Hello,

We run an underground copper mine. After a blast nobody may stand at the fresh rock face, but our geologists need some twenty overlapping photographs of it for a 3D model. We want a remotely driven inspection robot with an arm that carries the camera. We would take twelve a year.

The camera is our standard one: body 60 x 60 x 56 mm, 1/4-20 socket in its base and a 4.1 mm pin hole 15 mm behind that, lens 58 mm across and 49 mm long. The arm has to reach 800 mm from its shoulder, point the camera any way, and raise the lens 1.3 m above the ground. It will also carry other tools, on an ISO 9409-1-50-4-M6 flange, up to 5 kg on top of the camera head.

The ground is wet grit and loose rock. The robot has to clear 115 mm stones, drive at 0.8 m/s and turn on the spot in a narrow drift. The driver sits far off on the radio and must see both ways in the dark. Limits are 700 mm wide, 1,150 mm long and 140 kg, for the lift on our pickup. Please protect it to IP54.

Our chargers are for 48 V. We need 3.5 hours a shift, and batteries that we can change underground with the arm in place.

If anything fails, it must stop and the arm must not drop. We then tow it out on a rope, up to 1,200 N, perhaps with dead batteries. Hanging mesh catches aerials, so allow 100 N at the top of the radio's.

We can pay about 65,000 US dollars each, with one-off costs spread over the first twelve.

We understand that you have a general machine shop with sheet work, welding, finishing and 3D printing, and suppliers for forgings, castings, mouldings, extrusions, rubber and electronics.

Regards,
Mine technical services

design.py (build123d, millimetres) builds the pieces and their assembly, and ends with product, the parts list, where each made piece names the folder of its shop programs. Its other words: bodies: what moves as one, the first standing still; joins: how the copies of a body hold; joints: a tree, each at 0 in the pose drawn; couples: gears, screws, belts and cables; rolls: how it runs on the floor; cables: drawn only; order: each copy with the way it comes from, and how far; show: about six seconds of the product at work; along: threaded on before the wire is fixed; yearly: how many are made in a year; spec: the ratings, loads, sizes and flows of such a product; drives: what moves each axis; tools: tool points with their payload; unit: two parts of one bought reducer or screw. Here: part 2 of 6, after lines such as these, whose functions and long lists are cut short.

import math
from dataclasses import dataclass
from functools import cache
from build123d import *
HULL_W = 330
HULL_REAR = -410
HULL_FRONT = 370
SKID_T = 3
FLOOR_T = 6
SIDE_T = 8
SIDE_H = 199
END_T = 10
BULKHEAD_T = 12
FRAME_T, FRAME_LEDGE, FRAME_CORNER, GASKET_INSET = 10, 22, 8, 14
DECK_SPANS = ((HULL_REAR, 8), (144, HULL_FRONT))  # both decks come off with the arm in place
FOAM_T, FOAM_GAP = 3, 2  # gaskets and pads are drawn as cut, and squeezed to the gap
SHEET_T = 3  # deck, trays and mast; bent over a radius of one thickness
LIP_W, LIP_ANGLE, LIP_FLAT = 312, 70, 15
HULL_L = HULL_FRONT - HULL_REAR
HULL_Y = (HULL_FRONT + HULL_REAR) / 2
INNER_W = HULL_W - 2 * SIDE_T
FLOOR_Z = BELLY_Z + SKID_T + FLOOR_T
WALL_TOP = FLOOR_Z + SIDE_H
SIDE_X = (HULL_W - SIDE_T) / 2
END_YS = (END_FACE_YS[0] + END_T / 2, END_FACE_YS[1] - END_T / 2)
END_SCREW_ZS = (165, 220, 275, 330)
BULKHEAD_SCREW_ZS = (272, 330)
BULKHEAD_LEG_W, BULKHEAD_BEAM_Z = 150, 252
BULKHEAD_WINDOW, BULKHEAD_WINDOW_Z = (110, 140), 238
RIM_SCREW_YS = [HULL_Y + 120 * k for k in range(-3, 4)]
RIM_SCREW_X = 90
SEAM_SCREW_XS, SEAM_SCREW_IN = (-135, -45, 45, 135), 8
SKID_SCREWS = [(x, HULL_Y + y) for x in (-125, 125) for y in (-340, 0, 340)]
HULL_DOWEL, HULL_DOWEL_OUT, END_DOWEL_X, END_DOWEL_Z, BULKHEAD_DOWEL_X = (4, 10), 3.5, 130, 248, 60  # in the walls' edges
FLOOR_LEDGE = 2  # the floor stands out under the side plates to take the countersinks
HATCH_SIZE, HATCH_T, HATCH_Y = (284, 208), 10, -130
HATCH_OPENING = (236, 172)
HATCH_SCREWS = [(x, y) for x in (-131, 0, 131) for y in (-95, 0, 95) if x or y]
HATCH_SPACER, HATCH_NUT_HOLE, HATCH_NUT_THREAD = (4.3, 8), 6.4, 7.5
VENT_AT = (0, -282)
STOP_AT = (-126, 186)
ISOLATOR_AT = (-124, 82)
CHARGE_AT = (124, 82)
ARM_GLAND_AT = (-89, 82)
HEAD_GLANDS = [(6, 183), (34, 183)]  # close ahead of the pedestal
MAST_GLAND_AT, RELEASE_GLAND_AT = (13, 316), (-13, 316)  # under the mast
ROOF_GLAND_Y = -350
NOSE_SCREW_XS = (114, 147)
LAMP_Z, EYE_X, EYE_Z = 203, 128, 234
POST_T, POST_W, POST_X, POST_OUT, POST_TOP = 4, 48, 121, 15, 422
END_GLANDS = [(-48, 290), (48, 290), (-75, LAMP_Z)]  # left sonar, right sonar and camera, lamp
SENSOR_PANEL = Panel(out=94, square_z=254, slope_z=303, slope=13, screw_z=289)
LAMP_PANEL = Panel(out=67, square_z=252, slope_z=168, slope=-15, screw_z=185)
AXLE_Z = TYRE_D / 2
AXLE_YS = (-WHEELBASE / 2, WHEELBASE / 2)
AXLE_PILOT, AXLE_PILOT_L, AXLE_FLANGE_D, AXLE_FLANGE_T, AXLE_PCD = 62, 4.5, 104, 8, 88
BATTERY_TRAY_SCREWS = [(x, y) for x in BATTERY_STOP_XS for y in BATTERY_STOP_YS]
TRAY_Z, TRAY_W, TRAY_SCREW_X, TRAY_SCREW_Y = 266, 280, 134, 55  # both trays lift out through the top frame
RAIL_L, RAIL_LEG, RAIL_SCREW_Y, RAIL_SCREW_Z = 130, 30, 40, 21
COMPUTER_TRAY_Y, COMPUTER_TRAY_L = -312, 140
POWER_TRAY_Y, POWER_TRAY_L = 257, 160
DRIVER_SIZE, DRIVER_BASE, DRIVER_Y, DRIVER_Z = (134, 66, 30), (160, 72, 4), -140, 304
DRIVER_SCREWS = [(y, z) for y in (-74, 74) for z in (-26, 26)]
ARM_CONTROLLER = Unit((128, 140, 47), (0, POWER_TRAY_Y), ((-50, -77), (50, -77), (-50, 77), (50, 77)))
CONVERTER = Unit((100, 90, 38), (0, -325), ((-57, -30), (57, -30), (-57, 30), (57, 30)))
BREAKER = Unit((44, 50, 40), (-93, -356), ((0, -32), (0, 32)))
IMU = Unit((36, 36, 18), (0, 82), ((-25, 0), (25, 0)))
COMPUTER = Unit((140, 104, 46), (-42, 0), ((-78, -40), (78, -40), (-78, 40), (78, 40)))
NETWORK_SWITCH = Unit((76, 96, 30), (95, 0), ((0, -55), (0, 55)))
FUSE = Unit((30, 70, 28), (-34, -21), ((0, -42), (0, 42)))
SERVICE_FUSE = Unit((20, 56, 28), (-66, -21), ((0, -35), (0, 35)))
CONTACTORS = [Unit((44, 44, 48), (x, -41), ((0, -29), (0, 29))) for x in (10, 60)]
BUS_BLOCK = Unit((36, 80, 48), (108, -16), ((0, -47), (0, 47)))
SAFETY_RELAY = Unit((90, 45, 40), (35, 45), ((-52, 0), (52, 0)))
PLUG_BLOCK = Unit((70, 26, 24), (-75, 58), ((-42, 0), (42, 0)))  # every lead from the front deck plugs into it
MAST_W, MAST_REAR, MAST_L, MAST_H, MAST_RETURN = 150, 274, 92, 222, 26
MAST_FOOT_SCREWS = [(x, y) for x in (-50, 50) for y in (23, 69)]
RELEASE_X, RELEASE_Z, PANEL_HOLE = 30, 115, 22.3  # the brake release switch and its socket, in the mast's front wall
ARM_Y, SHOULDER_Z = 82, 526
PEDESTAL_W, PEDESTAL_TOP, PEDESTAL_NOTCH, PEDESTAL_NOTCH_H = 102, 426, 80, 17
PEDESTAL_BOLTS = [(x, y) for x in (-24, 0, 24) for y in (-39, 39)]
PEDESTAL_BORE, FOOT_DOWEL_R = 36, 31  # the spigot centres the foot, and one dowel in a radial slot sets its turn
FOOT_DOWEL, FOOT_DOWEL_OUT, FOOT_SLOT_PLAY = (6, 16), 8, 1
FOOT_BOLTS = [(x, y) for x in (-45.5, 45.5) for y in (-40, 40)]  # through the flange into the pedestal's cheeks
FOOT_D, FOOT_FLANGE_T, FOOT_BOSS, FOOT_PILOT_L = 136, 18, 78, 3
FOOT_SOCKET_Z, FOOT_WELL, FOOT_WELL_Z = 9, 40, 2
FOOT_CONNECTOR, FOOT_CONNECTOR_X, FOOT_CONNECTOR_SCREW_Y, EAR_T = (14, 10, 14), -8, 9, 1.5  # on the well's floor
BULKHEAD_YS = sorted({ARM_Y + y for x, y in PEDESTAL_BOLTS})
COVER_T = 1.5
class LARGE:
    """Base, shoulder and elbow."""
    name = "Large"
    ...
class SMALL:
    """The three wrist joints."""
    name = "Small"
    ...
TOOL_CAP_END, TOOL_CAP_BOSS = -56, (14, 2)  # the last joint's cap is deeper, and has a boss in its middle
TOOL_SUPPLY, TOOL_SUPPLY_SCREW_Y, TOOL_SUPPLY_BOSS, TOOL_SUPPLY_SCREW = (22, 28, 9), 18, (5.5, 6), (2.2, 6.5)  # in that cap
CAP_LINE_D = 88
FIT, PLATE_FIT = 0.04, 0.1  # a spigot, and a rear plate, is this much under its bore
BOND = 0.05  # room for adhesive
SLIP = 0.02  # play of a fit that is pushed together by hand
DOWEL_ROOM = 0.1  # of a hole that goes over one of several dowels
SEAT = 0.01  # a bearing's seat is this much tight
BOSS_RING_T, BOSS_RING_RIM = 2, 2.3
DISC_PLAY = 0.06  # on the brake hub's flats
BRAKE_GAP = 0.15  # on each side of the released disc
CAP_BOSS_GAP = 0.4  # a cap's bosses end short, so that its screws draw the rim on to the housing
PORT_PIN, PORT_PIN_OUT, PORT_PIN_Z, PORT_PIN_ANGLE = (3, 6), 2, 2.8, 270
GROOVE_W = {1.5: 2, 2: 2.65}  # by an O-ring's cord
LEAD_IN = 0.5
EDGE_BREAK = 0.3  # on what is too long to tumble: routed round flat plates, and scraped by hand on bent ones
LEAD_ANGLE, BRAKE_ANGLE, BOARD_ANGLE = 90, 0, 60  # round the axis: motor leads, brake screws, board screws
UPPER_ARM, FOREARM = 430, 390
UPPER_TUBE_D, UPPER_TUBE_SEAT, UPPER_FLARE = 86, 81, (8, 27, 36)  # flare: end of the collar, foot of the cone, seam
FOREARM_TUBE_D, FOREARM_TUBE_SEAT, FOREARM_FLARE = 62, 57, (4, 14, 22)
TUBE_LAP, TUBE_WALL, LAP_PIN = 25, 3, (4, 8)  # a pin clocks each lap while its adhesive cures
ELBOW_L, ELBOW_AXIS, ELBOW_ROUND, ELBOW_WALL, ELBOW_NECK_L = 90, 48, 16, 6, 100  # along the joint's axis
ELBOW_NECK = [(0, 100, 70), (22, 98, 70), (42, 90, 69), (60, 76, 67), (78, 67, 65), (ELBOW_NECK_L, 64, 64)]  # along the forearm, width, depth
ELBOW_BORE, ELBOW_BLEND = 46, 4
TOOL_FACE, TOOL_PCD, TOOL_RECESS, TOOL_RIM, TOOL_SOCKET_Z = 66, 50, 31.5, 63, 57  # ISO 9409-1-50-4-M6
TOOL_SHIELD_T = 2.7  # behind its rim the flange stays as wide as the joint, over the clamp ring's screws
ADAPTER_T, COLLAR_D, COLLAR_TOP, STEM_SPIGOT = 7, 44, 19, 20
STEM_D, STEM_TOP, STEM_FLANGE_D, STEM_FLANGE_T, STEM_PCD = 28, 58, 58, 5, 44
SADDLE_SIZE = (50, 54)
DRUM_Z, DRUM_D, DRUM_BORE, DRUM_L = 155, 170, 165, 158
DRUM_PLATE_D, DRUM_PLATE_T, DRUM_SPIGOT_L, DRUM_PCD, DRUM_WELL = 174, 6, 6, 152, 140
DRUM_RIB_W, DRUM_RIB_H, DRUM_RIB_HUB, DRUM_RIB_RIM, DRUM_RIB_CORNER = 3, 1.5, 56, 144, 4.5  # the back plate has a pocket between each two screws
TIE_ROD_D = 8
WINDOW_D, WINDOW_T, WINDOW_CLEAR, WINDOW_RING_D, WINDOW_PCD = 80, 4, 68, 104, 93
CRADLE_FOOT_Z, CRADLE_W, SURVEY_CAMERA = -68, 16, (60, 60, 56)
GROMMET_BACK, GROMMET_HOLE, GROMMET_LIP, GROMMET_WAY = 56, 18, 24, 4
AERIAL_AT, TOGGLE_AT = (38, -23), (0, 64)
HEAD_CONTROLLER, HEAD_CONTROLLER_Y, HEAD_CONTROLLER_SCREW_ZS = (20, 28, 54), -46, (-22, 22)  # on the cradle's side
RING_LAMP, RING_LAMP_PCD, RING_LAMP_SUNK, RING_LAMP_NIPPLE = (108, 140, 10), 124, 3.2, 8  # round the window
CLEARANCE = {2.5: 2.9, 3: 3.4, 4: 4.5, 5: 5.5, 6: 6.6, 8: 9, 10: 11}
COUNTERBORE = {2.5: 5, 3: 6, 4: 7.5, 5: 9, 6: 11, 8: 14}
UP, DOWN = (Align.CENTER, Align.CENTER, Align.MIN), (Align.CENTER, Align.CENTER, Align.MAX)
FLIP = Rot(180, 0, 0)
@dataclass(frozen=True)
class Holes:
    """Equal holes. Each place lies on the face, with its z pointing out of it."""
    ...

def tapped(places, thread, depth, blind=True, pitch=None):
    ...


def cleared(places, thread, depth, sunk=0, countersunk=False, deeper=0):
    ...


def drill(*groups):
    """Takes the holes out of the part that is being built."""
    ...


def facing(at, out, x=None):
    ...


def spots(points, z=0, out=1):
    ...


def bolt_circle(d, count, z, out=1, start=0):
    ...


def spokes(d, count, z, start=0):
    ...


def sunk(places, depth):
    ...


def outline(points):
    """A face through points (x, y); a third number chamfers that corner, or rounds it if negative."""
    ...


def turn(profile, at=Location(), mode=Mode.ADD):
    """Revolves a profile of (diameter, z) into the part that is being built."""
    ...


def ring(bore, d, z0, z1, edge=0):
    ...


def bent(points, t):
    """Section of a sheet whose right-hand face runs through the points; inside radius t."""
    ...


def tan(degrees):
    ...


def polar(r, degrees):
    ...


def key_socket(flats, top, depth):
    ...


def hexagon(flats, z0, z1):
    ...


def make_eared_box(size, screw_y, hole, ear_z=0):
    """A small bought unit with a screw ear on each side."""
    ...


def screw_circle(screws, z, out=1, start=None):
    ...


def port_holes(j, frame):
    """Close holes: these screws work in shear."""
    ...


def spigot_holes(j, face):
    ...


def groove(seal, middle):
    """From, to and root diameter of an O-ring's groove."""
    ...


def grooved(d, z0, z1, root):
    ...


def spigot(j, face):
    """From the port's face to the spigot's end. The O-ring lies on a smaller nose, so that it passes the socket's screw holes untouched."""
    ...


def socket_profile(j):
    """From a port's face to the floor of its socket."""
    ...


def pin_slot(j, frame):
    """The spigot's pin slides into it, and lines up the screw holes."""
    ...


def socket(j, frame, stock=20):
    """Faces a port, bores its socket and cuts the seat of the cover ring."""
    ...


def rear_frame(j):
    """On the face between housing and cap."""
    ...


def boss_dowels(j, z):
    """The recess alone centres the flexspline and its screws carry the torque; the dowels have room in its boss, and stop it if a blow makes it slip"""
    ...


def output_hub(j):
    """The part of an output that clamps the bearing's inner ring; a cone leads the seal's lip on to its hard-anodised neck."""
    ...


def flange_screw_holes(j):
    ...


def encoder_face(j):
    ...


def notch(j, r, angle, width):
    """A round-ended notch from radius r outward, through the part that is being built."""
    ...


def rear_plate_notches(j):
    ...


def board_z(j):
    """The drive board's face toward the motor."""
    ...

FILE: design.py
def cap_seal_deep(j):
    return 0.75 * j.cap_seal[1]


TOOL_CAP_FLOOR = Pos(0, 0, TOOL_CAP_END + SMALL.cap_wall)
TOOL_SUPPLY_SEATS = [TOOL_CAP_FLOOR * Pos(0, side * TOOL_SUPPLY_SCREW_Y, TOOL_SUPPLY_BOSS[1]) for side in (-1, 1)]


def make_cap(j, end):
    """A lip pilots it in the housing, wherever the rear plate and the leads leave room."""
    thread, inside, wide = j.cap_screws[0], end + j.cap_wall, GROOVE_W[j.cap_seal[1]]
    edge = j.cap_round if end == j.cap_end else 2
    middle = sum(j.cap_seal) * (1 + math.cos(math.radians(j.rear_slope))) / 2
    with BuildPart(mode=Mode.PRIVATE) as seal_groove:
        turn(ring(middle - wide, middle + wide, end, 0))
        split(bisect_by=Plane(rear_frame(j)).offset(-cap_seal_deep(j)), keep=Keep.TOP)
    with BuildPart(mode=Mode.PRIVATE) as lip:
        turn(ring(j.rear_room - 2.6, j.rear_room + 0.2, inside - 0.5, 0))
        split(bisect_by=Plane(rear_frame(j)), keep=Keep.BOTTOM)
        turn(ring(j.rear_room - 2.6, j.rear_room - 0.4, inside, 0))
        split(bisect_by=Plane(rear_frame(j)).offset(2), keep=Keep.BOTTOM)
        if j.rear_slope:
            split(bisect_by=Plane.YZ.offset(-j.d / 7), keep=Keep.TOP)
    with BuildPart() as cap:
        turn([(0, end), (j.d, end, -edge), (j.d, 0), (j.rear_room, 0), (j.rear_room, inside, -1.5), (0, inside)])
        split(bisect_by=Plane(rear_frame(j)), keep=Keep.BOTTOM)
        add(seal_groove.part, mode=Mode.SUBTRACT)
        add(lip.part)
        if j is LARGE:
            turn(ring(CAP_LINE_D - 1, CAP_LINE_D + 1, end - 1, end + 0.6), mode=Mode.SUBTRACT)
        if end == TOOL_CAP_END:
            boss, high = TOOL_CAP_BOSS
            turn([(0, end - high), (boss, end - high, -0.75 * high), (boss, end), (0, end)])
            with Locations(*TOOL_SUPPLY_SEATS):
                Cylinder(TOOL_SUPPLY_BOSS[0] / 2, TOOL_SUPPLY_BOSS[1], align=DOWN)
            drill(Holes(TOOL_SUPPLY_SEATS, 1.7, TOOL_SUPPLY_BOSS[1]))
        with Locations(*screw_circle(j.cap_screws, end + 1, 1, j.cap_angle)):
            Cylinder(j.cap_boss / 2, j.plate_z[0] - CAP_BOSS_GAP - end - 1, align=UP)
            Cylinder(COUNTERBORE[thread] / 2 + 1, j.cap_seat - end + 0.6, align=UP)
        drill(cleared(screw_circle(j.cap_screws, end, -1, j.cap_angle), thread, j.plate_z[0] - end, j.cap_seat - end))
    return cap.part


def make_cover_ring(j):
    """Split ring that is sprung over a port's screws; it is a little smaller than its seat."""
    outside = j.port_d - 0.4
    with BuildPart() as cover:
        turn(ring(outside - 2 * COVER_T, outside, 0, j.cover_w - 0.2))
        with Locations(Rot(0, 0, 90) * Pos(j.port_d / 2, 0, 0)):
            Box(6, 0.6, 30, mode=Mode.SUBTRACT)
    return cover.part


def guard_ring_blank(j):
    with BuildSketch(mode=Mode.PRIVATE) as blank:
        Circle((j.port_d + 1) / 2)
        Circle(j.socket_d / 2 + PORT_PIN_OUT + 0.5, mode=Mode.SUBTRACT)
    return blank.sketch


def make_guard_ring(j):
    """Rubber ring that closes the gap at a port against grit."""
    with BuildPart() as guard:
        extrude(guard_ring_blank(j), j.guard_sheet)
    return guard.part


def roller_pitch(j):
    return (j.roller_bore + j.roller_d) / 2 - 1


def make_roller_outer_ring(j):
    (z0, z1), pitch, v = j.roller_z, roller_pitch(j), 0.5 * (j.roller_z[1] - j.roller_z[0])
    with BuildPart() as race:
        turn([(pitch + 3, z0), (j.roller_d, z0, 0.4), (j.roller_d, z1, 0.4), (pitch + 3, z1), (pitch + 3, z1 - 2), (pitch + 0.3, z1 - 2), (pitch + 0.3, z0 + 1.5 * v),
              (pitch + v, z0 + v), (pitch + 0.3, z0 + 0.5 * v), (pitch + 0.3, z0 + 2), (pitch + 3, z0 + 2)])
    return race.part


def make_roller_inner_ring(j):
    (z0, z1), pitch, v = j.roller_z, roller_pitch(j), 0.5 * (j.roller_z[1] - j.roller_z[0])
    with BuildPart() as race:
        turn([(j.roller_bore, z0, 0.4), (pitch - 2, z0), (pitch - 2, z0 + 2), (pitch + 0.2, z0 + 2), (pitch + 0.2, z0 + 0.5 * v), (pitch + v - 0.1, z0 + v),
              (pitch + 0.2, z0 + 1.5 * v), (pitch + 0.2, z1 - 2), (pitch - 2, z1 - 2), (pitch - 2, z1), (j.roller_bore, z1, 0.4)])
    return race.part


def make_circular_spline(j):
    (z0, z1), pilot = j.spline_z, j.spline_z[1] + j.pilot_l - 0.4
    with BuildPart() as spline:
        turn([(j.cup_d + 0.1, z0), (j.spline_d, z0, 0.4), (j.spline_d, z1, 0.4), (j.spline_pilot - SLIP, z1), (j.spline_pilot - SLIP, pilot, 0.3), (j.cup_d + 0.1, pilot)])
        drill(Holes(screw_circle(j.spline_screws, z1), j.spline_screws[0], z1 - z0))
    return spline.part


def make_flexspline(j):
    (z0, z1), t, bottom = j.boss_z, j.cup_t, j.boss_z[0] + 1.8
    with BuildPart() as cup:
        turn([(j.boss_bore, z0), (j.boss_d - SLIP, z0, 0.2), (j.boss_d - SLIP, bottom), (j.cup_d - t, bottom, -2), (j.cup_d - t, j.spline_z[0] - 1), (j.cup_d, j.spline_z[0]), (j.cup_d, j.spline_z[1]),
              (j.cup_d - 3 * t, j.spline_z[1]), (j.cup_d - 3 * t, bottom + t, t - 2), (j.boss_d, bottom + t), (j.boss_d, z1), (j.boss_bore, z1)])
        drill(cleared(screw_circle(j.boss_screws, z1), j.boss_screws[0], z1 - z0), Holes(boss_dowels(j, z1), j.boss_dowels[0] + DOWEL_ROOM, z1 - z0))
    return cup.part


def boss_ring_blank(j):
    thread, length, count, d = j.boss_screws
    with BuildSketch(mode=Mode.PRIVATE) as blank:
        Circle((d + CLEARANCE[thread]) / 2 + BOSS_RING_RIM)
        Circle(j.boss_bore / 2, mode=Mode.SUBTRACT)
        circles([polar(d / 2, 360 * (k + 0.5) / count) for k in range(count)], CLEARANCE[thread])
    return blank.sketch


def make_boss_ring(j):
    """Spreads the screws' load over the flexspline's boss, and shuts its dowels in."""
    with BuildPart() as washer:
        extrude(boss_ring_blank(j), BOSS_RING_T)
    return washer.part


def make_wave_generator(j):
    (z0, z1), rim, bore = j.spline_z, j.cup_d - 3 * j.cup_t - 0.1, j.journal_d + SEAT - j.hub_grip
    balls, ball, middle = 0.82 * j.cup_d, 0.07 * j.cup_d, sum(j.spline_z) / 2
    with BuildPart() as cam:
        turn([(bore, z0 - 0.5), (j.shaft_d + 4, z0 - 0.5), (j.shaft_d + 4, z0 + 0.5), (balls - ball, z0 + 0.5), (balls - ball, middle - ball / 2), (balls + ball, middle - ball / 2),
              (balls + ball, z0 + 0.5), (rim, z0 + 0.5, 0.3), (rim, z1 - 0.3), (balls + ball, z1 - 0.3), (balls + ball, middle + ball / 2), (balls - ball, middle + ball / 2),
              (balls - ball, z1 - 0.3), (j.ball_ring - 0.4, z1 - 0.3), (j.ball_ring - 0.4, j.front_ball_z), (bore, j.front_ball_z)])
    return cam.part


def make_stator(j):
    with BuildPart() as stack:
        turn([(j.stator_bore, j.stack_z[0]), (j.stator_d, j.stack_z[0]), (j.stator_d, j.stack_z[1]), (j.stator_bore, j.stack_z[1])])
        turn(ring(j.stator_bore + 3, j.winding_d - 2, *j.stack_z), mode=Mode.SUBTRACT)
        with Locations(*bolt_circle((j.stator_bore + j.winding_d + 1) / 2, 18, j.stack_z[0])):
            Box((j.winding_d - j.stator_bore) / 2 - 1.5, j.stator_bore / 14, j.stack_z[1] - j.stack_z[0], align=UP)
    return stack.part


def make_windings(j):
    with BuildPart() as coils:
        turn(ring(j.stator_bore + 1.5, j.winding_d, j.stack_z[0] - j.winding_l, j.stack_z[1] + j.winding_l, -2))
        add(make_stator(j), mode=Mode.SUBTRACT)
    return coils.part


def make_wave_spring(j):
    """At its free height; the rear plate squeezes it to 0.5."""
    with BuildPart() as spring:
        turn(ring(j.ball_d - 4, j.ball_d - 0.4, j.rear_ball_z - 0.75, j.rear_ball_z))
    return spring.part


def make_rotor(j):
    with BuildPart() as rotor:
        turn(ring(j.rotor_bore, j.stator_bore - 1.2, *j.stack_z))
    return rotor.part


def brake_screw_seat(j):
    return j.plate_z[0] - j.brake_screws[1] + (j.plate_z[1] - j.plate_z[0]) - 0.4


def make_brake(j):
    """Coil, springs and armature in one body."""
    z0, z1, disc = j.brake_end, j.plate_z[0], j.plate_z[0] - j.disc_t - 2 * BRAKE_GAP
    with BuildPart() as brake:
        turn([(j.brake_bore, z0), (j.brake_d, z0, 0.4), (j.brake_d, disc - 2.3), (j.brake_d - 1.6, disc - 2.3), (j.brake_d - 1.6, disc - 1.8), (j.brake_d, disc - 1.8), (j.brake_d, z1),
              (j.disc_d + 1, z1), (j.disc_d + 1, disc), (j.brake_bore, disc)])
        drill(cleared(screw_circle(j.brake_screws, z0, -1, BRAKE_ANGLE), j.brake_screws[0], z1 - z0, brake_screw_seat(j) - z0),
              Holes(screw_circle(j.board_screws, z0, -1, BOARD_ANGLE), j.board_screws[0], 5))
        notch(j, *rear_plate_notches(j)[1])
    return brake.part


def square_z(j):
    """From and to, of the brake hub's square."""
    return j.plate_z[0] - j.disc_t + 0.2, j.plate_z[0] - 0.3


def motor_ring_seat(j):
    return j.plate_z[0] - j.disc_t - 1


def tube_ball_z(j):
    return j.shaft_end - 0.5 - j.tube_ball_w


def brake_hub_profile(j):
    (z0, z1), nose, seat, end = square_z(j), j.ball_ring - 0.4, j.tube_ball_d + SLIP, tube_ball_z(j)
    return [(seat, end, 0.2), (j.motor_ring_bore, end, 0.2), (j.motor_ring_bore, motor_ring_seat(j)), (j.motor_ring_bore + 4, motor_ring_seat(j)), (j.motor_ring_bore + 4, z0),
            (j.square_d, z0, 0.3), (j.square_d, z1), (nose, z1), (nose, j.rear_ball_z), (j.tail_d, j.rear_ball_z), (j.tail_d, end + j.tube_ball_w), (seat, end + j.tube_ball_w)]


def make_brake_hub(j):
    """Pressed on the rotor shaft. Its square drives the brake disc, and its end holds the motor's encoder ring and the cable tube's bearing."""
    with BuildPart() as hub:
        turn(brake_hub_profile(j))
        with Locations((0, 0, j.plate_z[0])):
            Box(j.square, j.square, j.d, mode=Mode.INTERSECT)
    return hub.part


def make_brake_disc(j):
    """It slides on the hub's square, so the armature clamps it to the rear plate and both its faces hold; drawn released.
    Its hole is wider than the motor's encoder ring."""
    with BuildSketch(mode=Mode.PRIVATE) as hole:
        Circle(j.square_d / 2 + 0.2)
        Rectangle(j.square + DISC_PLAY, j.square + DISC_PLAY, mode=Mode.INTERSECT)
    with BuildPart() as disc:
        with BuildSketch(Plane.XY.offset(j.plate_z[0] - BRAKE_GAP)):
            Circle(j.disc_d / 2)
            add(hole.sketch, mode=Mode.SUBTRACT)
        extrude(amount=-j.disc_t)
    return disc.part


def make_motor_encoder_ring(j):
    bore, outside, seat = j.motor_ring_bore + BOND, j.brake_bore - 2, motor_ring_seat(j)
    with BuildPart() as track:
        turn([(bore, seat), (outside, seat), (outside, encoder_face(j)), (outside - 8, encoder_face(j)), (outside - 8, tube_ball_z(j)), (bore, tube_ball_z(j))])
    return track.part


def tube_ball_ring(j):
    """Outside diameter of the inner ring of the cable tube's bearing."""
    return j.tube_d + 0.35 * (j.tube_ball_d - j.tube_d)


def make_output_encoder_ring(j):
    """It stops on the inner ring of the tube's bearing, which sets its gap to the reader."""
    outside, stop = j.brake_bore - 12, tube_ball_z(j)
    with BuildPart() as track:
        turn([(j.tube_d, encoder_face(j)), (outside, encoder_face(j)), (outside, stop - 0.4), (tube_ball_ring(j), stop - 0.4), (tube_ball_ring(j), stop), (j.tube_d, stop)])
    return track.part


def header_r(j):
    return j.brake_d / 2 - 4


def make_encoder_reader(j):
    """Round board with a sensor over each ring, and a header up to the drive board."""
    with BuildPart() as reader:
        turn(ring(j.board_hole, j.brake_d, j.brake_end - j.reader_t, j.brake_end))
        with Locations((j.brake_bore / 2 - 3.2, 0, j.brake_end), (7.4 - j.brake_bore / 2, 0, j.brake_end)):
            Box(3, 3, 0.5, align=UP)
        with Locations((0, -header_r(j), board_z(j))):
            Box(8, 2.5, j.spacer_l, align=UP)
        drill(cleared(screw_circle(j.board_screws, j.brake_end, 1, BOARD_ANGLE), j.board_screws[0], j.reader_t))
        notch(j, *rear_plate_notches(j)[1])
    return reader.part


# ================================================================ links
FOOT_FACE = SHOULDER_Z - LARGE.reach - PEDESTAL_TOP
FOOT_PORT = Pos(0, 0, FOOT_FACE) * FLIP
FOOT_FLOOR = FOOT_FACE - LARGE.socket_l
FOOT_BOLT_SUNK = 6.5
FOOT_BOSS_END = 0.2 - PEDESTAL_NOTCH_H  # the flange bears on the cheeks
FOOT_SLOT_W, FOOT_SLOT_DEEP = FOOT_DOWEL[0] + FIT, FOOT_DOWEL_OUT + 0.5
FOOT_PLUG = facing((-FOOT_D / 2 + 1.5, 0, FOOT_SOCKET_Z), (-1, 0, 0), (0, 0, 1))
FOOT_CONNECTOR_SCREWS = spots([(FOOT_CONNECTOR_X, side * FOOT_CONNECTOR_SCREW_Y) for side in (-1, 1)], FOOT_WELL_Z)


def foot_profile():
    j, low = LARGE, FOOT_BOSS_END
    seat = j.port_d - 2 * COVER_T
    return [(0, low - FOOT_PILOT_L), (PEDESTAL_BORE - FIT, low - FOOT_PILOT_L, LEAD_IN), (PEDESTAL_BORE - FIT, low), (FOOT_BOSS, low, 1), (FOOT_BOSS, 0), (FOOT_D, 0, 1), (FOOT_D, FOOT_FLANGE_T, 1),
            (j.port_d, FOOT_FLANGE_T, -2), (j.port_d, FOOT_FACE - j.cover_w), (seat, FOOT_FACE - j.cover_w), (seat, FOOT_FACE), *[(d, FOOT_FACE - z, *edge) for d, z, *edge in socket_profile(j)],
            (FOOT_WELL, FOOT_FLOOR), (FOOT_WELL, FOOT_WELL_Z), (0, FOOT_WELL_Z)]


def foot_holes():
    return {"bolts": cleared(spots(FOOT_BOLTS, FOOT_FLANGE_T), 6, FOOT_FLANGE_T, FOOT_BOLT_SUNK),
            "socket": tapped([FOOT_PLUG], 12, 10, pitch=1),
            "way": Holes([FOOT_PLUG], 10, FOOT_D / 2 - FOOT_WELL / 2),
            "connector": tapped(FOOT_CONNECTOR_SCREWS, 3, 6),
            "port": port_holes(LARGE, FOOT_PORT)}


def make_foot():
    with BuildPart() as foot:
        turn(foot_profile())
        split(bisect_by=Plane(FOOT_PLUG), keep=Keep.BOTTOM)
        pin_slot(LARGE, FOOT_PORT)
        with BuildSketch(Plane.XY.offset(FOOT_BOSS_END)):
            with Locations((FOOT_DOWEL_R, 0)):
                SlotCenterToCenter(2 * FOOT_SLOT_PLAY, FOOT_SLOT_W)
        extrude(amount=FOOT_SLOT_DEEP, mode=Mode.SUBTRACT)
        drill(*foot_holes().values())
    return foot.part


LINKS = {LARGE: (UPPER_TUBE_D, UPPER_TUBE_SEAT, UPPER_FLARE), SMALL: (FOREARM_TUBE_D, FOREARM_TUBE_SEAT, FOREARM_FLARE)}
LAP_PIN_ANGLES = {LARGE: 270, SMALL: 90}  # in the port's frame
UPPER_TUBE_L = UPPER_ARM - 2 * (LARGE.port_face + LARGE.guard_t + UPPER_FLARE[2])
FOREARM_TUBE_L = FOREARM - ELBOW_NECK_L - (SMALL.port_face + SMALL.guard_t + FOREARM_FLARE[2])


def tube_end_profile(j):
    """From the port's face: the spigot at +z, the flare and the tube's lap at -z."""
    d, seat, (collar, cone, seam) = LINKS[j]
    z, lap, bore = -j.guard_t, seat - 2 * BOND, seat - 7
    return [*spigot(j, 0)[::-1], (j.socket_d - FIT, z), (j.port_d, z), (j.port_d, z - collar, -5), (d, z - cone, -25), (d, z - seam), (lap, z - seam),
            (lap, z - seam - TUBE_LAP, LEAD_IN), (bore, z - seam - TUBE_LAP), (bore, z - 4), (j.well_d, z - 4)]


def lap_pin_holes(places, depth):
    return Holes(places, LAP_PIN[0], depth, reamed=True)


def tube_end_holes(j):
    d, seat, (collar, cone, seam) = LINKS[j]
    return [*spigot_holes(j, 0), lap_pin_holes(spokes(seat, 1, -j.guard_t - seam - TUBE_LAP / 2, LAP_PIN_ANGLES[j]), 4)]


def make_tube_end(j):
    with BuildPart() as end:
        turn(tube_end_profile(j))
        drill(*tube_end_holes(j))
    return end.part


def link_tube_length(j):
    return UPPER_TUBE_L if j is LARGE else FOREARM_TUBE_L


def link_tube_profile(j):
    """Both ends are bored for their laps."""
    (d, seat, flare), length, deep = LINKS[j], link_tube_length(j), TUBE_LAP + 1
    bore = d - 2 * TUBE_WALL
    return [(seat, 0, LEAD_IN), (d, 0, 0.3), (d, length, 0.3), (seat, length, LEAD_IN), (seat, length - deep), (bore, length - deep), (bore, deep), (seat, deep)]


def link_tube_holes(j):
    return lap_pin_holes([place for z in (TUBE_LAP / 2, link_tube_length(j) - TUBE_LAP / 2) for place in spokes(LINKS[j][0], 1, z, 90)], TUBE_WALL)


def make_link_tube(j):
    with BuildPart() as tube:
        turn(link_tube_profile(j))
        drill(link_tube_holes(j))
    return tube.part


ELBOW_NECK_FRAME = facing((0, 0, ELBOW_AXIS), (1, 0, 0), (0, 1, 0))


@cache
def elbow_casting(stock):
    """Barrel along z from the port's face, and the neck that flows out of it along +x."""
    rows = [*ELBOW_NECK, (ELBOW_NECK_L + TUBE_LAP + stock, *ELBOW_NECK[-1][1:])]
    with BuildPart() as casting:
        for along, width, depth in rows:
            with BuildSketch(Plane(ELBOW_NECK_FRAME).offset(along)):
                Ellipse(width / 2, depth / 2)
        loft()
        turn([(0, -stock), (LARGE.port_d, -stock), (LARGE.port_d, ELBOW_L - 3, -ELBOW_ROUND), (0, ELBOW_L)], Rot(0, 0, 180))
        fillet([e for e in casting.edges().filter_by(GeomType.BSPLINE) if math.hypot(*tuple(e @ 0.5)[:2]) < LARGE.port_d / 2 + 1], ELBOW_BLEND)
    return casting.part


def elbow_room(past):
    """The cored room, which runs past both mouths."""
    inside = LARGE.port_d - 2 * ELBOW_WALL
    with BuildPart(mode=Mode.PRIVATE) as room:
        turn([(0, -past), (LARGE.socket_d - 10, -past), (LARGE.socket_d - 10, LARGE.socket_l + 4), (inside, LARGE.socket_l + 12, -5), (inside, ELBOW_L - 3 - ELBOW_WALL, ELBOW_WALL - ELBOW_ROUND),
              (0, ELBOW_L - ELBOW_WALL)], Rot(0, 0, 180))
        turn([(0, 0), (56, 0), (56, 50), (ELBOW_BORE, ELBOW_NECK_L - 10), (ELBOW_BORE, ELBOW_NECK_L + TUBE_LAP + past), (0, ELBOW_NECK_L + TUBE_LAP + past)], ELBOW_NECK_FRAME)
    return room.part


def elbow_pin_hole():
    return lap_pin_holes([ELBOW_NECK_FRAME * place for place in spokes(FOREARM_TUBE_SEAT, 1, ELBOW_NECK_L + TUBE_LAP / 2, 90)], (FOREARM_TUBE_SEAT - ELBOW_BORE) / 2 + 1)


def make_elbow():
    lap, end = FOREARM_TUBE_SEAT - 2 * BOND, ELBOW_NECK_L + TUBE_LAP
    with BuildPart() as elbow:
        add(elbow_casting(3))
        add(elbow_room(10), mode=Mode.SUBTRACT)
        socket(LARGE, Location())
        turn([(0, end), (lap, end, LEAD_IN), (lap, ELBOW_NECK_L), (80, ELBOW_NECK_L), (80, end + 10), (0, end + 10)], ELBOW_NECK_FRAME, Mode.SUBTRACT)
        drill(elbow_pin_hole())
    return elbow.part


# ================================================================ tool flange and head
TOOL_SOCKET_ANGLE, TOOL_SOCKET_H = 180, 4
TOOL_SOCKET = spokes(TOOL_RIM - 2, 1, TOOL_SOCKET_Z, TOOL_SOCKET_ANGLE)[0]


def tool_flange_profile():
    j = SMALL
    shield = j.clamp_end + 0.3 + TOOL_SHIELD_T
    return [*output_hub(j), (j.d, j.clamp_end + 0.3, 0.3), (j.d, shield, 0.3), (TOOL_RIM, shield), (TOOL_RIM, TOOL_FACE, 0.3),
            (TOOL_RECESS, TOOL_FACE, LEAD_IN), (TOOL_RECESS, j.well_z), (j.flange_way, j.well_z)]


def tool_flange_holes():
    return {"screws": flange_screw_holes(SMALL),
            "tool": tapped(bolt_circle(TOOL_PCD, 4, TOOL_FACE, start=45), 6, 11),
            "dowel": Holes(bolt_circle(TOOL_PCD, 1, TOOL_FACE), 6, 8, blind=True, reamed=True),
            "socket": tapped([TOOL_SOCKET], 8, 6, pitch=1),
            "way": Holes([TOOL_SOCKET], 6, (TOOL_RIM - TOOL_RECESS) / 2)}


def make_tool_flange():
    with BuildPart() as flange:
        turn(tool_flange_profile())
        with Locations(TOOL_SOCKET):
            Cylinder(6, 2, align=UP, mode=Mode.SUBTRACT)
        drill(*tool_flange_holes().values())
    return flange.part


ADAPTER_SUNK, CROSS_SCREW_Z, CROSS_SCREW_SUNK = 3.6, 13, 0.45
ADAPTER_PILOT_L, ADAPTER_SEAL, ADAPTER_SEAL_Z = 6, (29, 1.5), -3  # closes the way into the last joint


def head_adapter_profile():
    pilot = TOOL_RECESS - FIT
    return [(0, -ADAPTER_PILOT_L), (pilot, -ADAPTER_PILOT_L, LEAD_IN), *grooved(pilot, *groove(ADAPTER_SEAL, ADAPTER_SEAL_Z)), (pilot, 0), (SMALL.d, 0, 0.3), (SMALL.d, ADAPTER_T, 1),
            (COLLAR_D, ADAPTER_T), (COLLAR_D, COLLAR_TOP, 1), (STEM_SPIGOT, COLLAR_TOP, LEAD_IN), (STEM_SPIGOT, 0), (0, 0)]


def head_adapter_holes():
    return {"screws": cleared(bolt_circle(TOOL_PCD, 4, COLLAR_TOP, start=45), 6, COLLAR_TOP, COLLAR_TOP - ADAPTER_T + ADAPTER_SUNK),
            "dowel": Holes(bolt_circle(TOOL_PCD, 1, ADAPTER_T), 6, ADAPTER_T, reamed=True),
            "cross": cleared(spokes(COLLAR_D, 2, CROSS_SCREW_Z, 90), 4, (COLLAR_D - STEM_SPIGOT) / 2 + 0.5, countersunk=True, deeper=CROSS_SCREW_SUNK)}


def make_head_adapter():
    with BuildPart() as adapter:
        turn(head_adapter_profile())
        drill(*head_adapter_holes().values())
    return adapter.part


def stem_profile():
    pilot, under = STEM_SPIGOT - FIT, STEM_TOP - STEM_FLANGE_T
    return [(0, 1), (pilot, 1, 1), (pilot, COLLAR_TOP), (STEM_D, COLLAR_TOP), (STEM_D, under, -2), (STEM_FLANGE_D, under, LEAD_IN), (STEM_FLANGE_D, STEM_TOP, LEAD_IN), (0, STEM_TOP)]


STEM_SCREWS = bolt_circle(STEM_PCD, 4, STEM_TOP - STEM_FLANGE_T, -1, 45)


def stem_holes():
    return {"screws": cleared(STEM_SCREWS, 5, STEM_FLANGE_T), "cross": tapped(spokes(STEM_SPIGOT, 1, CROSS_SCREW_Z, 90), 4, STEM_SPIGOT, blind=False)}


def make_stem():
    with BuildPart() as stem:
        turn(stem_profile())
        drill(*stem_holes().values())
    return stem.part


# The drum's pieces have z along the drum, forward, and y up
DRUM_FRAME = facing((0, 0, DRUM_Z), (0, 1, 0), (-1, 0, 0))
DRUM_SCREWS = [DRUM_FRAME.inverse() * place for place in STEM_SCREWS]
SADDLE_REACH = DRUM_Z - STEM_TOP + STEM_FLANGE_T + CRADLE_FOOT_Z
GROMMET_PLACE = facing((0, -DRUM_D / 2, -GROMMET_BACK), (0, -1, 0), (1, 0, 0))
CAMERA_SEAT = -SURVEY_CAMERA[1] / 2
CAMERA_SCREW_Z, CAMERA_PIN_Z, CAMERA_SCREW_GRIP = 0, -15, 13
HEAD_CONTROLLER_SCREWS = [facing((CRADLE_W / 2 + HEAD_CONTROLLER[0], HEAD_CONTROLLER_Y, z), (1, 0, 0)) for z in HEAD_CONTROLLER_SCREW_ZS]


def saddle_holes():
    return cleared(sunk(DRUM_SCREWS, STEM_FLANGE_T), 5, SADDLE_REACH - STEM_FLANGE_T)


def saddle_section():
    with BuildSketch(mode=Mode.PRIVATE) as section:
        with Locations((0, STEM_TOP - DRUM_Z)):
            Rectangle(SADDLE_SIZE[0], 30, align=(Align.CENTER, Align.MIN))
        Circle(DRUM_D / 2, mode=Mode.SUBTRACT)
    return section.sketch


def make_saddle():
    with BuildPart() as saddle:
        extrude(saddle_section(), SADDLE_SIZE[1] / 2, both=True)
        drill(saddle_holes())
    return saddle.part


def drum_holes():
    return [cleared(sunk(DRUM_SCREWS, DRUM_Z - STEM_TOP + STEM_FLANGE_T - DRUM_D / 2), 5, 6), Holes([GROMMET_PLACE], GROMMET_HOLE, 4)]


def drum_profile():
    return [(DRUM_BORE, -DRUM_L / 2, LEAD_IN), (DRUM_D, -DRUM_L / 2, 0.3), (DRUM_D, DRUM_L / 2, 0.3), (DRUM_BORE, DRUM_L / 2, LEAD_IN)]


def make_drum():
    with BuildPart() as drum:
        turn(drum_profile())
        drill(*drum_holes())
    return drum.part


def cradle_holes():
    seat, height = facing((0, CAMERA_SEAT, 0), (0, 1, 0), (1, 0, 0)), DRUM_BORE / 2 + CAMERA_SEAT
    return [tapped([p * FLIP for p in sunk(DRUM_SCREWS, SADDLE_REACH + 0.3)], 5, DRUM_BORE / 2 + CRADLE_FOOT_Z, blind=False),
            Holes([facing((0, -DRUM_BORE / 2, CAMERA_SCREW_Z), (0, -1, 0))], 6.8, height, counterbore=(11, height - CAMERA_SCREW_GRIP)),
            Holes([Pos(0, 0, CAMERA_PIN_Z) * seat], 4, 7, blind=True, reamed=True), tapped(sunk(HEAD_CONTROLLER_SCREWS, HEAD_CONTROLLER[0]), 3, 7)]

def cradle_section():
    width = SADDLE_SIZE[0]
    with BuildSketch(mode=Mode.PRIVATE) as section:
        add(outline([(-width / 2, -DRUM_D), (width / 2, -DRUM_D), (width / 2, CRADLE_FOOT_Z), (CRADLE_W / 2, CRADLE_FOOT_Z, -6.5), (CRADLE_W / 2, CAMERA_SEAT),
                     (-CRADLE_W / 2, CAMERA_SEAT), (-CRADLE_W / 2, CRADLE_FOOT_Z, -6.5), (-width / 2, CRADLE_FOOT_Z)]))
        Circle(DRUM_BORE / 2, mode=Mode.INTERSECT)
    return section.sketch


def make_cradle():
    with BuildPart() as cradle:
        extrude(cradle_section(), SADDLE_SIZE[1] / 2, both=True)
        drill(*cradle_holes())
    return cradle.part


DRUM_SEAL, DRUM_SEAL_Z = (162, 2), -3
DRUM_PLATE_SCREWS = bolt_circle(DRUM_PCD, 6, DRUM_PLATE_T)
REAR_PLATE_SKIN, FRONT_PLATE_SKIN = 4.5, 5


def drum_plate_profile(skin, opening):
    """z = 0 bears on the drum's end; the outer face is at +z."""
    pilot = DRUM_BORE - 0.2
    return [(opening, DRUM_PLATE_T), (DRUM_PLATE_D, DRUM_PLATE_T, -2.5), (DRUM_PLATE_D, 0, 0.3), (pilot, 0), *grooved(pilot, *groove(DRUM_SEAL, DRUM_SEAL_Z))[::-1],
            (pilot, -DRUM_SPIGOT_L, LEAD_IN), (DRUM_WELL, -DRUM_SPIGOT_L), (DRUM_WELL, DRUM_PLATE_T - skin), (opening, DRUM_PLATE_T - skin)]


RING_LAMP_LEAD = polar(RING_LAMP_PCD / 2, -30)


def ring_lamp_screws(z):
    return bolt_circle(RING_LAMP_PCD, 3, z, start=30)


def drum_plate_holes(front):
    rim = cleared(DRUM_PLATE_SCREWS, 4, DRUM_PLATE_T + DRUM_SPIGOT_L, countersunk=True)
    if front:
        return [rim, tapped(bolt_circle(WINDOW_PCD, 6, DRUM_PLATE_T, start=30) + ring_lamp_screws(DRUM_PLATE_T), 3, FRONT_PLATE_SKIN, blind=False),
                Holes([Pos(*RING_LAMP_LEAD, DRUM_PLATE_T)], RING_LAMP_NIPPLE, FRONT_PLATE_SKIN, reamed=True)]
    floor, skin = DRUM_PLATE_T - DRUM_RIB_H, REAR_PLATE_SKIN - DRUM_RIB_H
    return [rim, tapped(spots([(0, 0)], DRUM_PLATE_T), 12, REAR_PLATE_SKIN, False, 1), tapped(spots([AERIAL_AT], floor), 12, skin, False, 1), tapped(spots([TOGGLE_AT], floor), 8, skin, False, 1)]


def drum_pocket():
    """The pocket between the first two ribs."""
    with BuildSketch(mode=Mode.PRIVATE) as pocket:
        Polygon((0, 0), (DRUM_D, 0), polar(DRUM_D, 360 / len(DRUM_PLATE_SCREWS)), align=None)
        offset(amount=-DRUM_RIB_W / 2)
        Circle(DRUM_RIB_RIM / 2, mode=Mode.INTERSECT)
        Circle(DRUM_RIB_HUB / 2, mode=Mode.SUBTRACT)
        fillet(pocket.vertices(), DRUM_RIB_CORNER)
    return pocket.sketch


def make_drum_back():
    with BuildPart() as plate:
        turn(drum_plate_profile(REAR_PLATE_SKIN, 0))
        with BuildSketch(Plane.XY.offset(DRUM_PLATE_T)):
            with PolarLocations(0, len(DRUM_PLATE_SCREWS)):
                add(drum_pocket())
        extrude(amount=-DRUM_RIB_H, mode=Mode.SUBTRACT)
        drill(*drum_plate_holes(False))
    return plate.part


def make_drum_front():
    with BuildPart() as plate:
        turn(drum_plate_profile(FRONT_PLATE_SKIN, WINDOW_CLEAR))
        drill(*drum_plate_holes(True))
    return plate.part


WINDOW_GASKET_T, WINDOW_GASKET_GAP = 1, 0.8
WINDOW_RECESS = WINDOW_T + 2 * WINDOW_GASKET_GAP
WINDOW_RING_T = 8


def window_ring_profile():
    return [(WINDOW_D + 0.2, 0, 0.3), (WINDOW_RING_D, 0), (WINDOW_RING_D, WINDOW_RING_T, 1), (WINDOW_CLEAR, WINDOW_RING_T, 1), (WINDOW_CLEAR, WINDOW_RECESS), (WINDOW_D + 0.2, WINDOW_RECESS)]


def window_ring_holes():
    return cleared(bolt_circle(WINDOW_PCD, 6, WINDOW_RING_T, start=30), 3, WINDOW_RING_T, 3.2)


def make_window_ring():
    with BuildPart() as retainer:
        turn(window_ring_profile())
        drill(window_ring_holes())
    return retainer.part


def make_window_gasket():
    with BuildPart() as gasket:
        turn(ring(WINDOW_CLEAR + 1, WINDOW_D, 0, WINDOW_GASKET_T))
    return gasket.part


TIE_ROD_L = DRUM_L - 2 * DRUM_SPIGOT_L - 0.4  # short, so that the plates are drawn on to the drum


def tie_rod_holes():
    return tapped([Pos(0, 0, TIE_ROD_L), FLIP], 4, 10)


def make_tie_rod():
    with BuildPart() as rod:
        hexagon(TIE_ROD_D, 0, TIE_ROD_L)
        drill(tie_rod_holes())
    return rod.part


def make_survey_camera():
    width, height, length = SURVEY_CAMERA
    with BuildPart() as camera:
        Box(width, height, length)
        chamfer(camera.edges().filter_by(Axis.Z), 5)
        with Locations((-12, 0, -length / 2), (12, 0, -length / 2)):
            Cylinder(6, 6, align=DOWN)
        drill(Holes([facing((0, CAMERA_SEAT, CAMERA_SCREW_Z), (0, -1, 0))], 6.35, 8), Holes([facing((0, CAMERA_SEAT, CAMERA_PIN_Z), (0, -1, 0))], 4.1, 5))
    return camera.part


def make_survey_lens():
    z = SURVEY_CAMERA[2] / 2
    with BuildPart() as lens:
        turn([(0, z), (40, z), (40, z + 6), (50, z + 8), (50, z + 20), (54, z + 20), (54, z + 32), (50, z + 32), (58, z + 40), (58, z + 49), (52, z + 49), (44, z + 43), (0, z + 46)])
    return lens.part


def make_head_controller():
    """Its rear end has the sockets for the head's two cables; its outer side and its front end have those for camera, lamp, switch and aerial."""
    with BuildPart() as controller:
        with Locations(((CRADLE_W + HEAD_CONTROLLER[0]) / 2, HEAD_CONTROLLER_Y, 0)):
            Box(*HEAD_CONTROLLER)
        fillet(controller.edges().filter_by(Axis.X), 2)
        drill(cleared(HEAD_CONTROLLER_SCREWS, 3, HEAD_CONTROLLER[0]))
    return controller.part


def make_ring_lamp():
    """z = 0 bears on the drum's front plate; its lead leaves through a sealed nipple."""
    bore, outside, height = RING_LAMP
    with BuildPart() as lamp:
        turn([(bore, 0), (outside, 0), (outside, height, -2), (bore, height, -2)])
        turn(ring(0, RING_LAMP_NIPPLE - SLIP, -FRONT_PLATE_SKIN - 2, 0), Pos(*RING_LAMP_LEAD))
        drill(cleared(ring_lamp_screws(height), 3, height, RING_LAMP_SUNK))
    return lamp.part


def make_head_vent():
    with BuildPart() as vent:
        turn([(0, -6), (12, -6), (12, 0), (24, 0), (24, 11, -8), (0, 11)])
    return vent.part


def make_head_aerial():
    """Stub aerial on a knuckle; it hangs toward -y."""
    with BuildPart() as aerial:
        turn([(0, -6), (12, -6), (12, 0), (21, 0), (21, 16, -3), (10, 22), (10, 38, -4), (0, 38)])
        turn([(0, 0), (7, 0), (7, 9), (9.5, 10), (9.5, 46, -3), (0, 46)], facing((0, 0, 33), (0, -1, 0)))
    return aerial.part


def make_head_switch():
    with BuildPart() as switch:
        turn([(0, -14), (7, -14), (7, -5), (8, -5), (8, 0), (13, 0), (13, 6, -2), (4, 7), (5, 19, -2), (0, 19)])
    return switch.part


def make_tool_socket():
    with BuildPart() as socket_body:
        turn([(0, -5), (8, -5), (8, 0), (11, 0), (11, TOOL_SOCKET_H, LEAD_IN), (8, TOOL_SOCKET_H), (8, 0.5), (0, 0.5)])
    return socket_body.part


def make_tool_socket_cap():
    with BuildPart() as cap:
        turn([(0, -3), (8, -3, 0.4), (8, 0), (9.5, 0), (9.5, 1.5, LEAD_IN), (0, 1.5)])
        key_socket(3, 1.5, 2.5)
    return cap.part


def make_tool_supply():
    return make_eared_box(TOOL_SUPPLY, TOOL_SUPPLY_SCREW_Y, 2.4, TOOL_SUPPLY_BOSS[1] - LEAD_IN)


def make_foot_connector():
    """Drawn mated. The base socket's leads enter the fixed half from the side; the base joint's come down in the plug."""
    return make_eared_box(FOOT_CONNECTOR, FOOT_CONNECTOR_SCREW_Y, CLEARANCE[3])


def make_base_socket():
    with BuildPart() as socket_body:
        turn([(0, -8), (12, -8), (12, 0), (16, 0), (16, 3), (12, 3), (12, 10), (0, 10)])
    return socket_body.part


BASE_PLUG_OUT = -ARM_GLAND_AT[0] - FOOT_D / 2 + 1.5


def make_base_plug():
    """Angled plug; its cable leaves toward -x."""
    with BuildPart() as plug:
        turn([(12, 3), (17, 3), (17, BASE_PLUG_OUT), (0, BASE_PLUG_OUT), (0, 10), (12, 10)])
        turn([(0, -16), (13, -16), (13, -10), (21, -10, 1), (21, 19, 2), (0, 19)], facing((0, 0, BASE_PLUG_OUT), (1, 0, 0)))
        turn(ring(0, 12, 0, 10), mode=Mode.SUBTRACT)
    return plug.part


# ================================================================ hull
def side_spots(points, x):
    """Places (y, z) on a face at x that looks away from the middle."""
    return [facing((x, y, z), (math.copysign(1, x), 0, 0), (0, 1, 0)) for y, z in points]


RIM_SCREWS = [(x, y) for x in (-SIDE_X, SIDE_X) for y in RIM_SCREW_YS] + [(x, y) for x in (-RIM_SCREW_X, RIM_SCREW_X) for y in END_YS]
WALL_SCREWS = [(y, z) for y in END_YS for z in END_SCREW_ZS] + [(y, z) for y in BULKHEAD_YS for z in BULKHEAD_SCREW_ZS]
TRAY_YS = (COMPUTER_TRAY_Y, POWER_TRAY_Y)
WALL_RAIL_SCREWS = [(y + along, TRAY_Z - SHEET_T + RAIL_SCREW_Z) for y in TRAY_YS for along in (-RAIL_SCREW_Y, RAIL_SCREW_Y)]
WALL_DRIVER_SCREWS = [(DRIVER_Y + y, DRIVER_Z + z) for y, z in DRIVER_SCREWS]
END_DOWELS = [(x, y) for x in (-END_DOWEL_X, END_DOWEL_X) for y in END_YS]
BULKHEAD_DOWELS = [(x, y) for x in (-BULKHEAD_DOWEL_X, BULKHEAD_DOWEL_X) for y in BULKHEAD_YS]
AXLE_SCREWS = bolt_circle(AXLE_PCD, 6, AXLE_FLANGE_T)
FLOOR_UNITS = (ARM_CONTROLLER, CONVERTER, BREAKER, IMU)
COMPUTER_UNITS = (COMPUTER, NETWORK_SWITCH)
POWER_UNITS = (FUSE, SERVICE_FUSE, *CONTACTORS, BUS_BLOCK, SAFETY_RELAY, PLUG_BLOCK)
BATTERY_SCREWS = [(x, HATCH_Y + y) for x, y in BATTERY_TRAY_SCREWS]
MAST_SCREWS = [(x, MAST_REAR + y) for x, y in MAST_FOOT_SCREWS]
DECK_HATCH_SCREWS = [(x, HATCH_Y + y) for x, y in HATCH_SCREWS]
DECK_GLANDS = [(POST_X, ROOF_GLAND_Y), *HEAD_GLANDS, RELEASE_GLAND_AT, MAST_GLAND_AT]
FRAME_PEDESTAL_BOLTS = [(x, ARM_Y + y) for x, y in PEDESTAL_BOLTS]
SEAM_SCREWS = [(x, y) for y in (DECK_SPANS[0][1] - SEAM_SCREW_IN, DECK_SPANS[1][0] + SEAM_SCREW_IN) for x in SEAM_SCREW_XS]


def within(span, points):
    return [(x, y) for x, y in points if span[0] < y < span[1]]


DECK_SCREWS = [point for span in DECK_SPANS for point in within(span, RIM_SCREWS)]
FRAME_SCREWS = [point for point in RIM_SCREWS if point not in DECK_SCREWS]


def feet(*units):
    return [(unit.at[0] + x, unit.at[1] + y) for unit in units for x, y in unit.feet]


def circles(points, d):
    """Holes in the sketch that is being drawn."""
    with Locations(*points):
        Circle(d / 2, mode=Mode.SUBTRACT)


def dowel_seats(places):
    return Holes(places, HULL_DOWEL[0], HULL_DOWEL[1] - HULL_DOWEL_OUT + 0.5, blind=True, reamed=True)


def over_dowels(places, through=0):
    return Holes(places, HULL_DOWEL[0] + DOWEL_ROOM, through or HULL_DOWEL_OUT + 0.5, blind=not through)


def side_plate_holes():
    """The side plate lies flat: x along the hull, y up."""
    edge = [facing((y, z, SIDE_T / 2), (0, out, 0)) for z, out in ((WALL_TOP, 1), (FLOOR_Z, -1)) for y in RIM_SCREW_YS]
    axles = [(y + p.position.X, AXLE_Z + p.position.Y) for y in AXLE_YS for p in AXLE_SCREWS]
    return [tapped(edge, 4, 12), cleared(spots(WALL_SCREWS, SIDE_T), 5, SIDE_T),
            tapped(spots(WALL_RAIL_SCREWS + WALL_DRIVER_SCREWS, SIDE_T), 4, SIDE_T, blind=False), cleared(spots(axles, SIDE_T), 6, SIDE_T),
            over_dowels(spots([(y, END_DOWEL_Z) for y in END_YS], SIDE_T), SIDE_T)]


def side_plate_blank(bore):
    with BuildSketch(mode=Mode.PRIVATE) as blank:
        with Locations((HULL_Y, FLOOR_Z + SIDE_H / 2)):
            Rectangle(HULL_L, SIDE_H)
        circles([(y, AXLE_Z) for y in AXLE_YS], bore)
    return blank.sketch


def make_side_plate():
    with BuildPart() as plate:
        extrude(side_plate_blank(AXLE_PILOT), SIDE_T)
        drill(*side_plate_holes())
    return plate.part


def floor_holes():
    return [cleared(spots(RIM_SCREWS, 0, -1), 4, FLOOR_T, countersunk=True), tapped(spots(SKID_SCREWS + BATTERY_SCREWS, FLOOR_T), 5, FLOOR_T, blind=False),
            tapped(spots(feet(*FLOOR_UNITS), FLOOR_T), 4, FLOOR_T, blind=False), over_dowels(spots(END_DOWELS + BULKHEAD_DOWELS, FLOOR_T))]


def floor_blank():
    with BuildSketch(mode=Mode.PRIVATE) as blank:
        with Locations((0, HULL_Y)):
            RectangleRounded(HULL_W + 2 * FLOOR_LEDGE, HULL_L, 2)
    return blank.sketch


def make_floor():
    with BuildPart() as floor:
        extrude(floor_blank(), FLOOR_T)
        drill(*floor_holes())
    return floor.part


def skid_plate_blank():
    with BuildSketch(mode=Mode.PRIVATE) as blank:
        with Locations((0, HULL_Y)):
            RectangleRounded(HULL_W, HULL_L, 3)
        circles(SKID_SCREWS, CLEARANCE[5])
    return blank.sketch


def make_skid_plate():
    with BuildPart() as plate:
        extrude(skid_plate_blank(), SKID_T)
    return plate.part


# End walls and the noses on them: x across, y up, z out of the wall's outer face
def nose_screws(panel):
    return [(side * x, panel.screw_z) for side in (-1, 1) for x in NOSE_SCREW_XS]


EYES = [(-EYE_X, EYE_Z), (EYE_X, EYE_Z)]


def wall_edge_holes(heights, t):
    return tapped([facing((side * INNER_W / 2, z, -t / 2), (side, 0, 0)) for side in (-1, 1) for z in heights], 5, 14)


def end_wall_edge(x):
    return [facing((side * x, z, -END_T / 2), (0, out, 0)) for z, out in ((WALL_TOP, 1), (FLOOR_Z, -1)) for side in (-1, 1)]


END_WALL_PINS = end_wall_edge(END_DOWEL_X) + wall_edge_holes([END_DOWEL_Z], END_T).places
BULKHEAD_PINS = [facing((x, FLOOR_Z, -BULKHEAD_T / 2), (0, -1, 0)) for x in (-BULKHEAD_DOWEL_X, BULKHEAD_DOWEL_X)]


def end_wall_holes():
    return [wall_edge_holes(END_SCREW_ZS, END_T), tapped(end_wall_edge(RIM_SCREW_X), 4, 12), tapped(spots(nose_screws(SENSOR_PANEL) + nose_screws(LAMP_PANEL)), 5, END_T, blind=False),
            tapped(spots(EYES), 10, END_T, blind=False), tapped(spots(END_GLANDS), 16, END_T, False, 1.5), dowel_seats(END_WALL_PINS)]


def end_wall_blank():
    return outline([(-INNER_W / 2, FLOOR_Z), (INNER_W / 2, FLOOR_Z), (INNER_W / 2, WALL_TOP), (-INNER_W / 2, WALL_TOP)])


def make_end_wall():
    with BuildPart() as wall:
        extrude(end_wall_blank(), -END_T)
        drill(*end_wall_holes())
    return wall.part


def bulkhead_holes():
    return [wall_edge_holes(BULKHEAD_SCREW_ZS, BULKHEAD_T), tapped([facing((x, WALL_TOP, -BULKHEAD_T / 2), (0, 1, 0)) for x in sorted({x for x, y in PEDESTAL_BOLTS})], 6, 15),
            dowel_seats(BULKHEAD_PINS)]


def bulkhead_blank():
    """A beam under the pedestal that stands on the floor between the motors."""
    half = [(BULKHEAD_LEG_W / 2, FLOOR_Z), (BULKHEAD_LEG_W / 2, BULKHEAD_BEAM_Z, -8), (INNER_W / 2, BULKHEAD_BEAM_Z), (INNER_W / 2, WALL_TOP)]
    with BuildSketch(mode=Mode.PRIVATE) as blank:
        add(outline(half + [(-x, *rest) for x, *rest in half[::-1]]))
        with Locations((0, BULKHEAD_WINDOW_Z)):
            RectangleRounded(*BULKHEAD_WINDOW, 15, mode=Mode.SUBTRACT)
        with Locations((-104, DRIVER_Z), (104, DRIVER_Z)):
            RectangleRounded(56, 56, 12, mode=Mode.SUBTRACT)
    return blank.sketch


def make_bulkhead():
    with BuildPart() as bulkhead:
        extrude(bulkhead_blank(), -BULKHEAD_T)
        drill(*bulkhead_holes())
    return bulkhead.part


def deck_area(span, inset):
    """The edge of a window, a gasket or its seat, so far in from a deck's own edge."""
    with BuildSketch(mode=Mode.PRIVATE) as area:
        with Locations((0, sum(span) / 2)):
            RectangleRounded(HULL_W - 2 * inset, span[1] - span[0] - 2 * inset, FRAME_CORNER + FRAME_LEDGE - inset)
    return area.sketch


def top_frame_blank():
    with BuildSketch(mode=Mode.PRIVATE) as blank:
        with Locations((0, HULL_Y)):
            Rectangle(HULL_W, HULL_L)
        add([deck_area(span, FRAME_LEDGE) for span in DECK_SPANS], mode=Mode.SUBTRACT)
        circles([ISOLATOR_AT, CHARGE_AT], PANEL_HOLE)
    return blank.sketch


def top_frame_holes():
    return [cleared(spots(RIM_SCREWS, FRAME_T), 4, FRAME_T), cleared(spots(FRAME_PEDESTAL_BOLTS, FRAME_T), 6, FRAME_T),
            tapped(spots(SEAM_SCREWS, FRAME_T), 4, 6.2), tapped(spots([ARM_GLAND_AT], FRAME_T), 16, FRAME_T, False, 1.5), over_dowels(spots(END_DOWELS, 0, -1))]


def make_top_frame():
    """The decks seat on its metal, so the depth of the gaskets' seats sets their squeeze."""
    with BuildPart() as frame:
        extrude(top_frame_blank(), FRAME_T)
        for span in DECK_SPANS:
            extrude(Plane.XY.offset(FRAME_T) * deck_area(span, GASKET_INSET), -FOAM_GAP, mode=Mode.SUBTRACT)
        drill(*top_frame_holes())
    return frame.part


def deck_gasket_blank(span):
    with BuildSketch(mode=Mode.PRIVATE) as blank:
        add(deck_area(span, GASKET_INSET + 0.5))
        add(deck_area(span, FRAME_LEDGE - 0.5), mode=Mode.SUBTRACT)
    return blank.sketch


def make_deck_gasket(span):
    with BuildPart() as gasket:
        extrude(deck_gasket_blank(span), FOAM_T)
    return gasket.part


def deck_plan(span):
    with BuildSketch(mode=Mode.PRIVATE) as plan:
        with Locations((0, sum(span) / 2)):
            Rectangle(HULL_W, span[1] - span[0])
        circles(within(span, DECK_GLANDS), 16.2)
        if HULL_REAR in span:
            with Locations((0, HATCH_Y)):
                RectangleRounded(*HATCH_OPENING, 8, mode=Mode.SUBTRACT)
        else:
            circles(MAST_SCREWS, CLEARANCE[4])
            circles([STOP_AT], 16.2)
    return plan.sketch


def deck_holes(span):
    hatch = [Holes(spots(DECK_HATCH_SCREWS, SHEET_T), HATCH_NUT_HOLE, SHEET_T), tapped(spots([VENT_AT], SHEET_T), 6, SHEET_T, False, 0.75)]
    return [cleared(spots(within(span, RIM_SCREWS + SEAM_SCREWS), SHEET_T), 4, SHEET_T), *hatch * (HULL_REAR in span)]


def deck_end(span):
    """Where a deck has its lip, and the way that this points."""
    return (HULL_REAR, -1) if HULL_REAR in span else (HULL_FRONT, 1)


def make_deck(span):
    corner, (y, way) = 2 * SHEET_T * tan(LIP_ANGLE / 2), deck_end(span)
    out, down = polar(corner + LIP_FLAT, -LIP_ANGLE)
    lip = bent([(corner + out, SHEET_T + down), (corner, SHEET_T), (-1, SHEET_T)], SHEET_T)
    with BuildPart() as deck:
        extrude(deck_plan(span), SHEET_T)
        chamfer(deck.faces().sort_by(Axis.Z)[-1].outer_wire().edges().sort_by(Axis((0, 0, 0), (0, way, 0)))[:-1], EDGE_BREAK)
        extrude(Plane((0, y, 0), x_dir=(0, way, 0), z_dir=(way, 0, 0)) * lip, LIP_W / 2, both=True)
        chamfer(deck.edges().filter_by(Axis.X).sort_by(Axis.Z)[:2], EDGE_BREAK)
        drill(*deck_holes(span))
    return deck.part


def hatch_blank():
    with BuildSketch(mode=Mode.PRIVATE) as blank:
        RectangleRounded(*HATCH_SIZE, 4)
    return blank.sketch
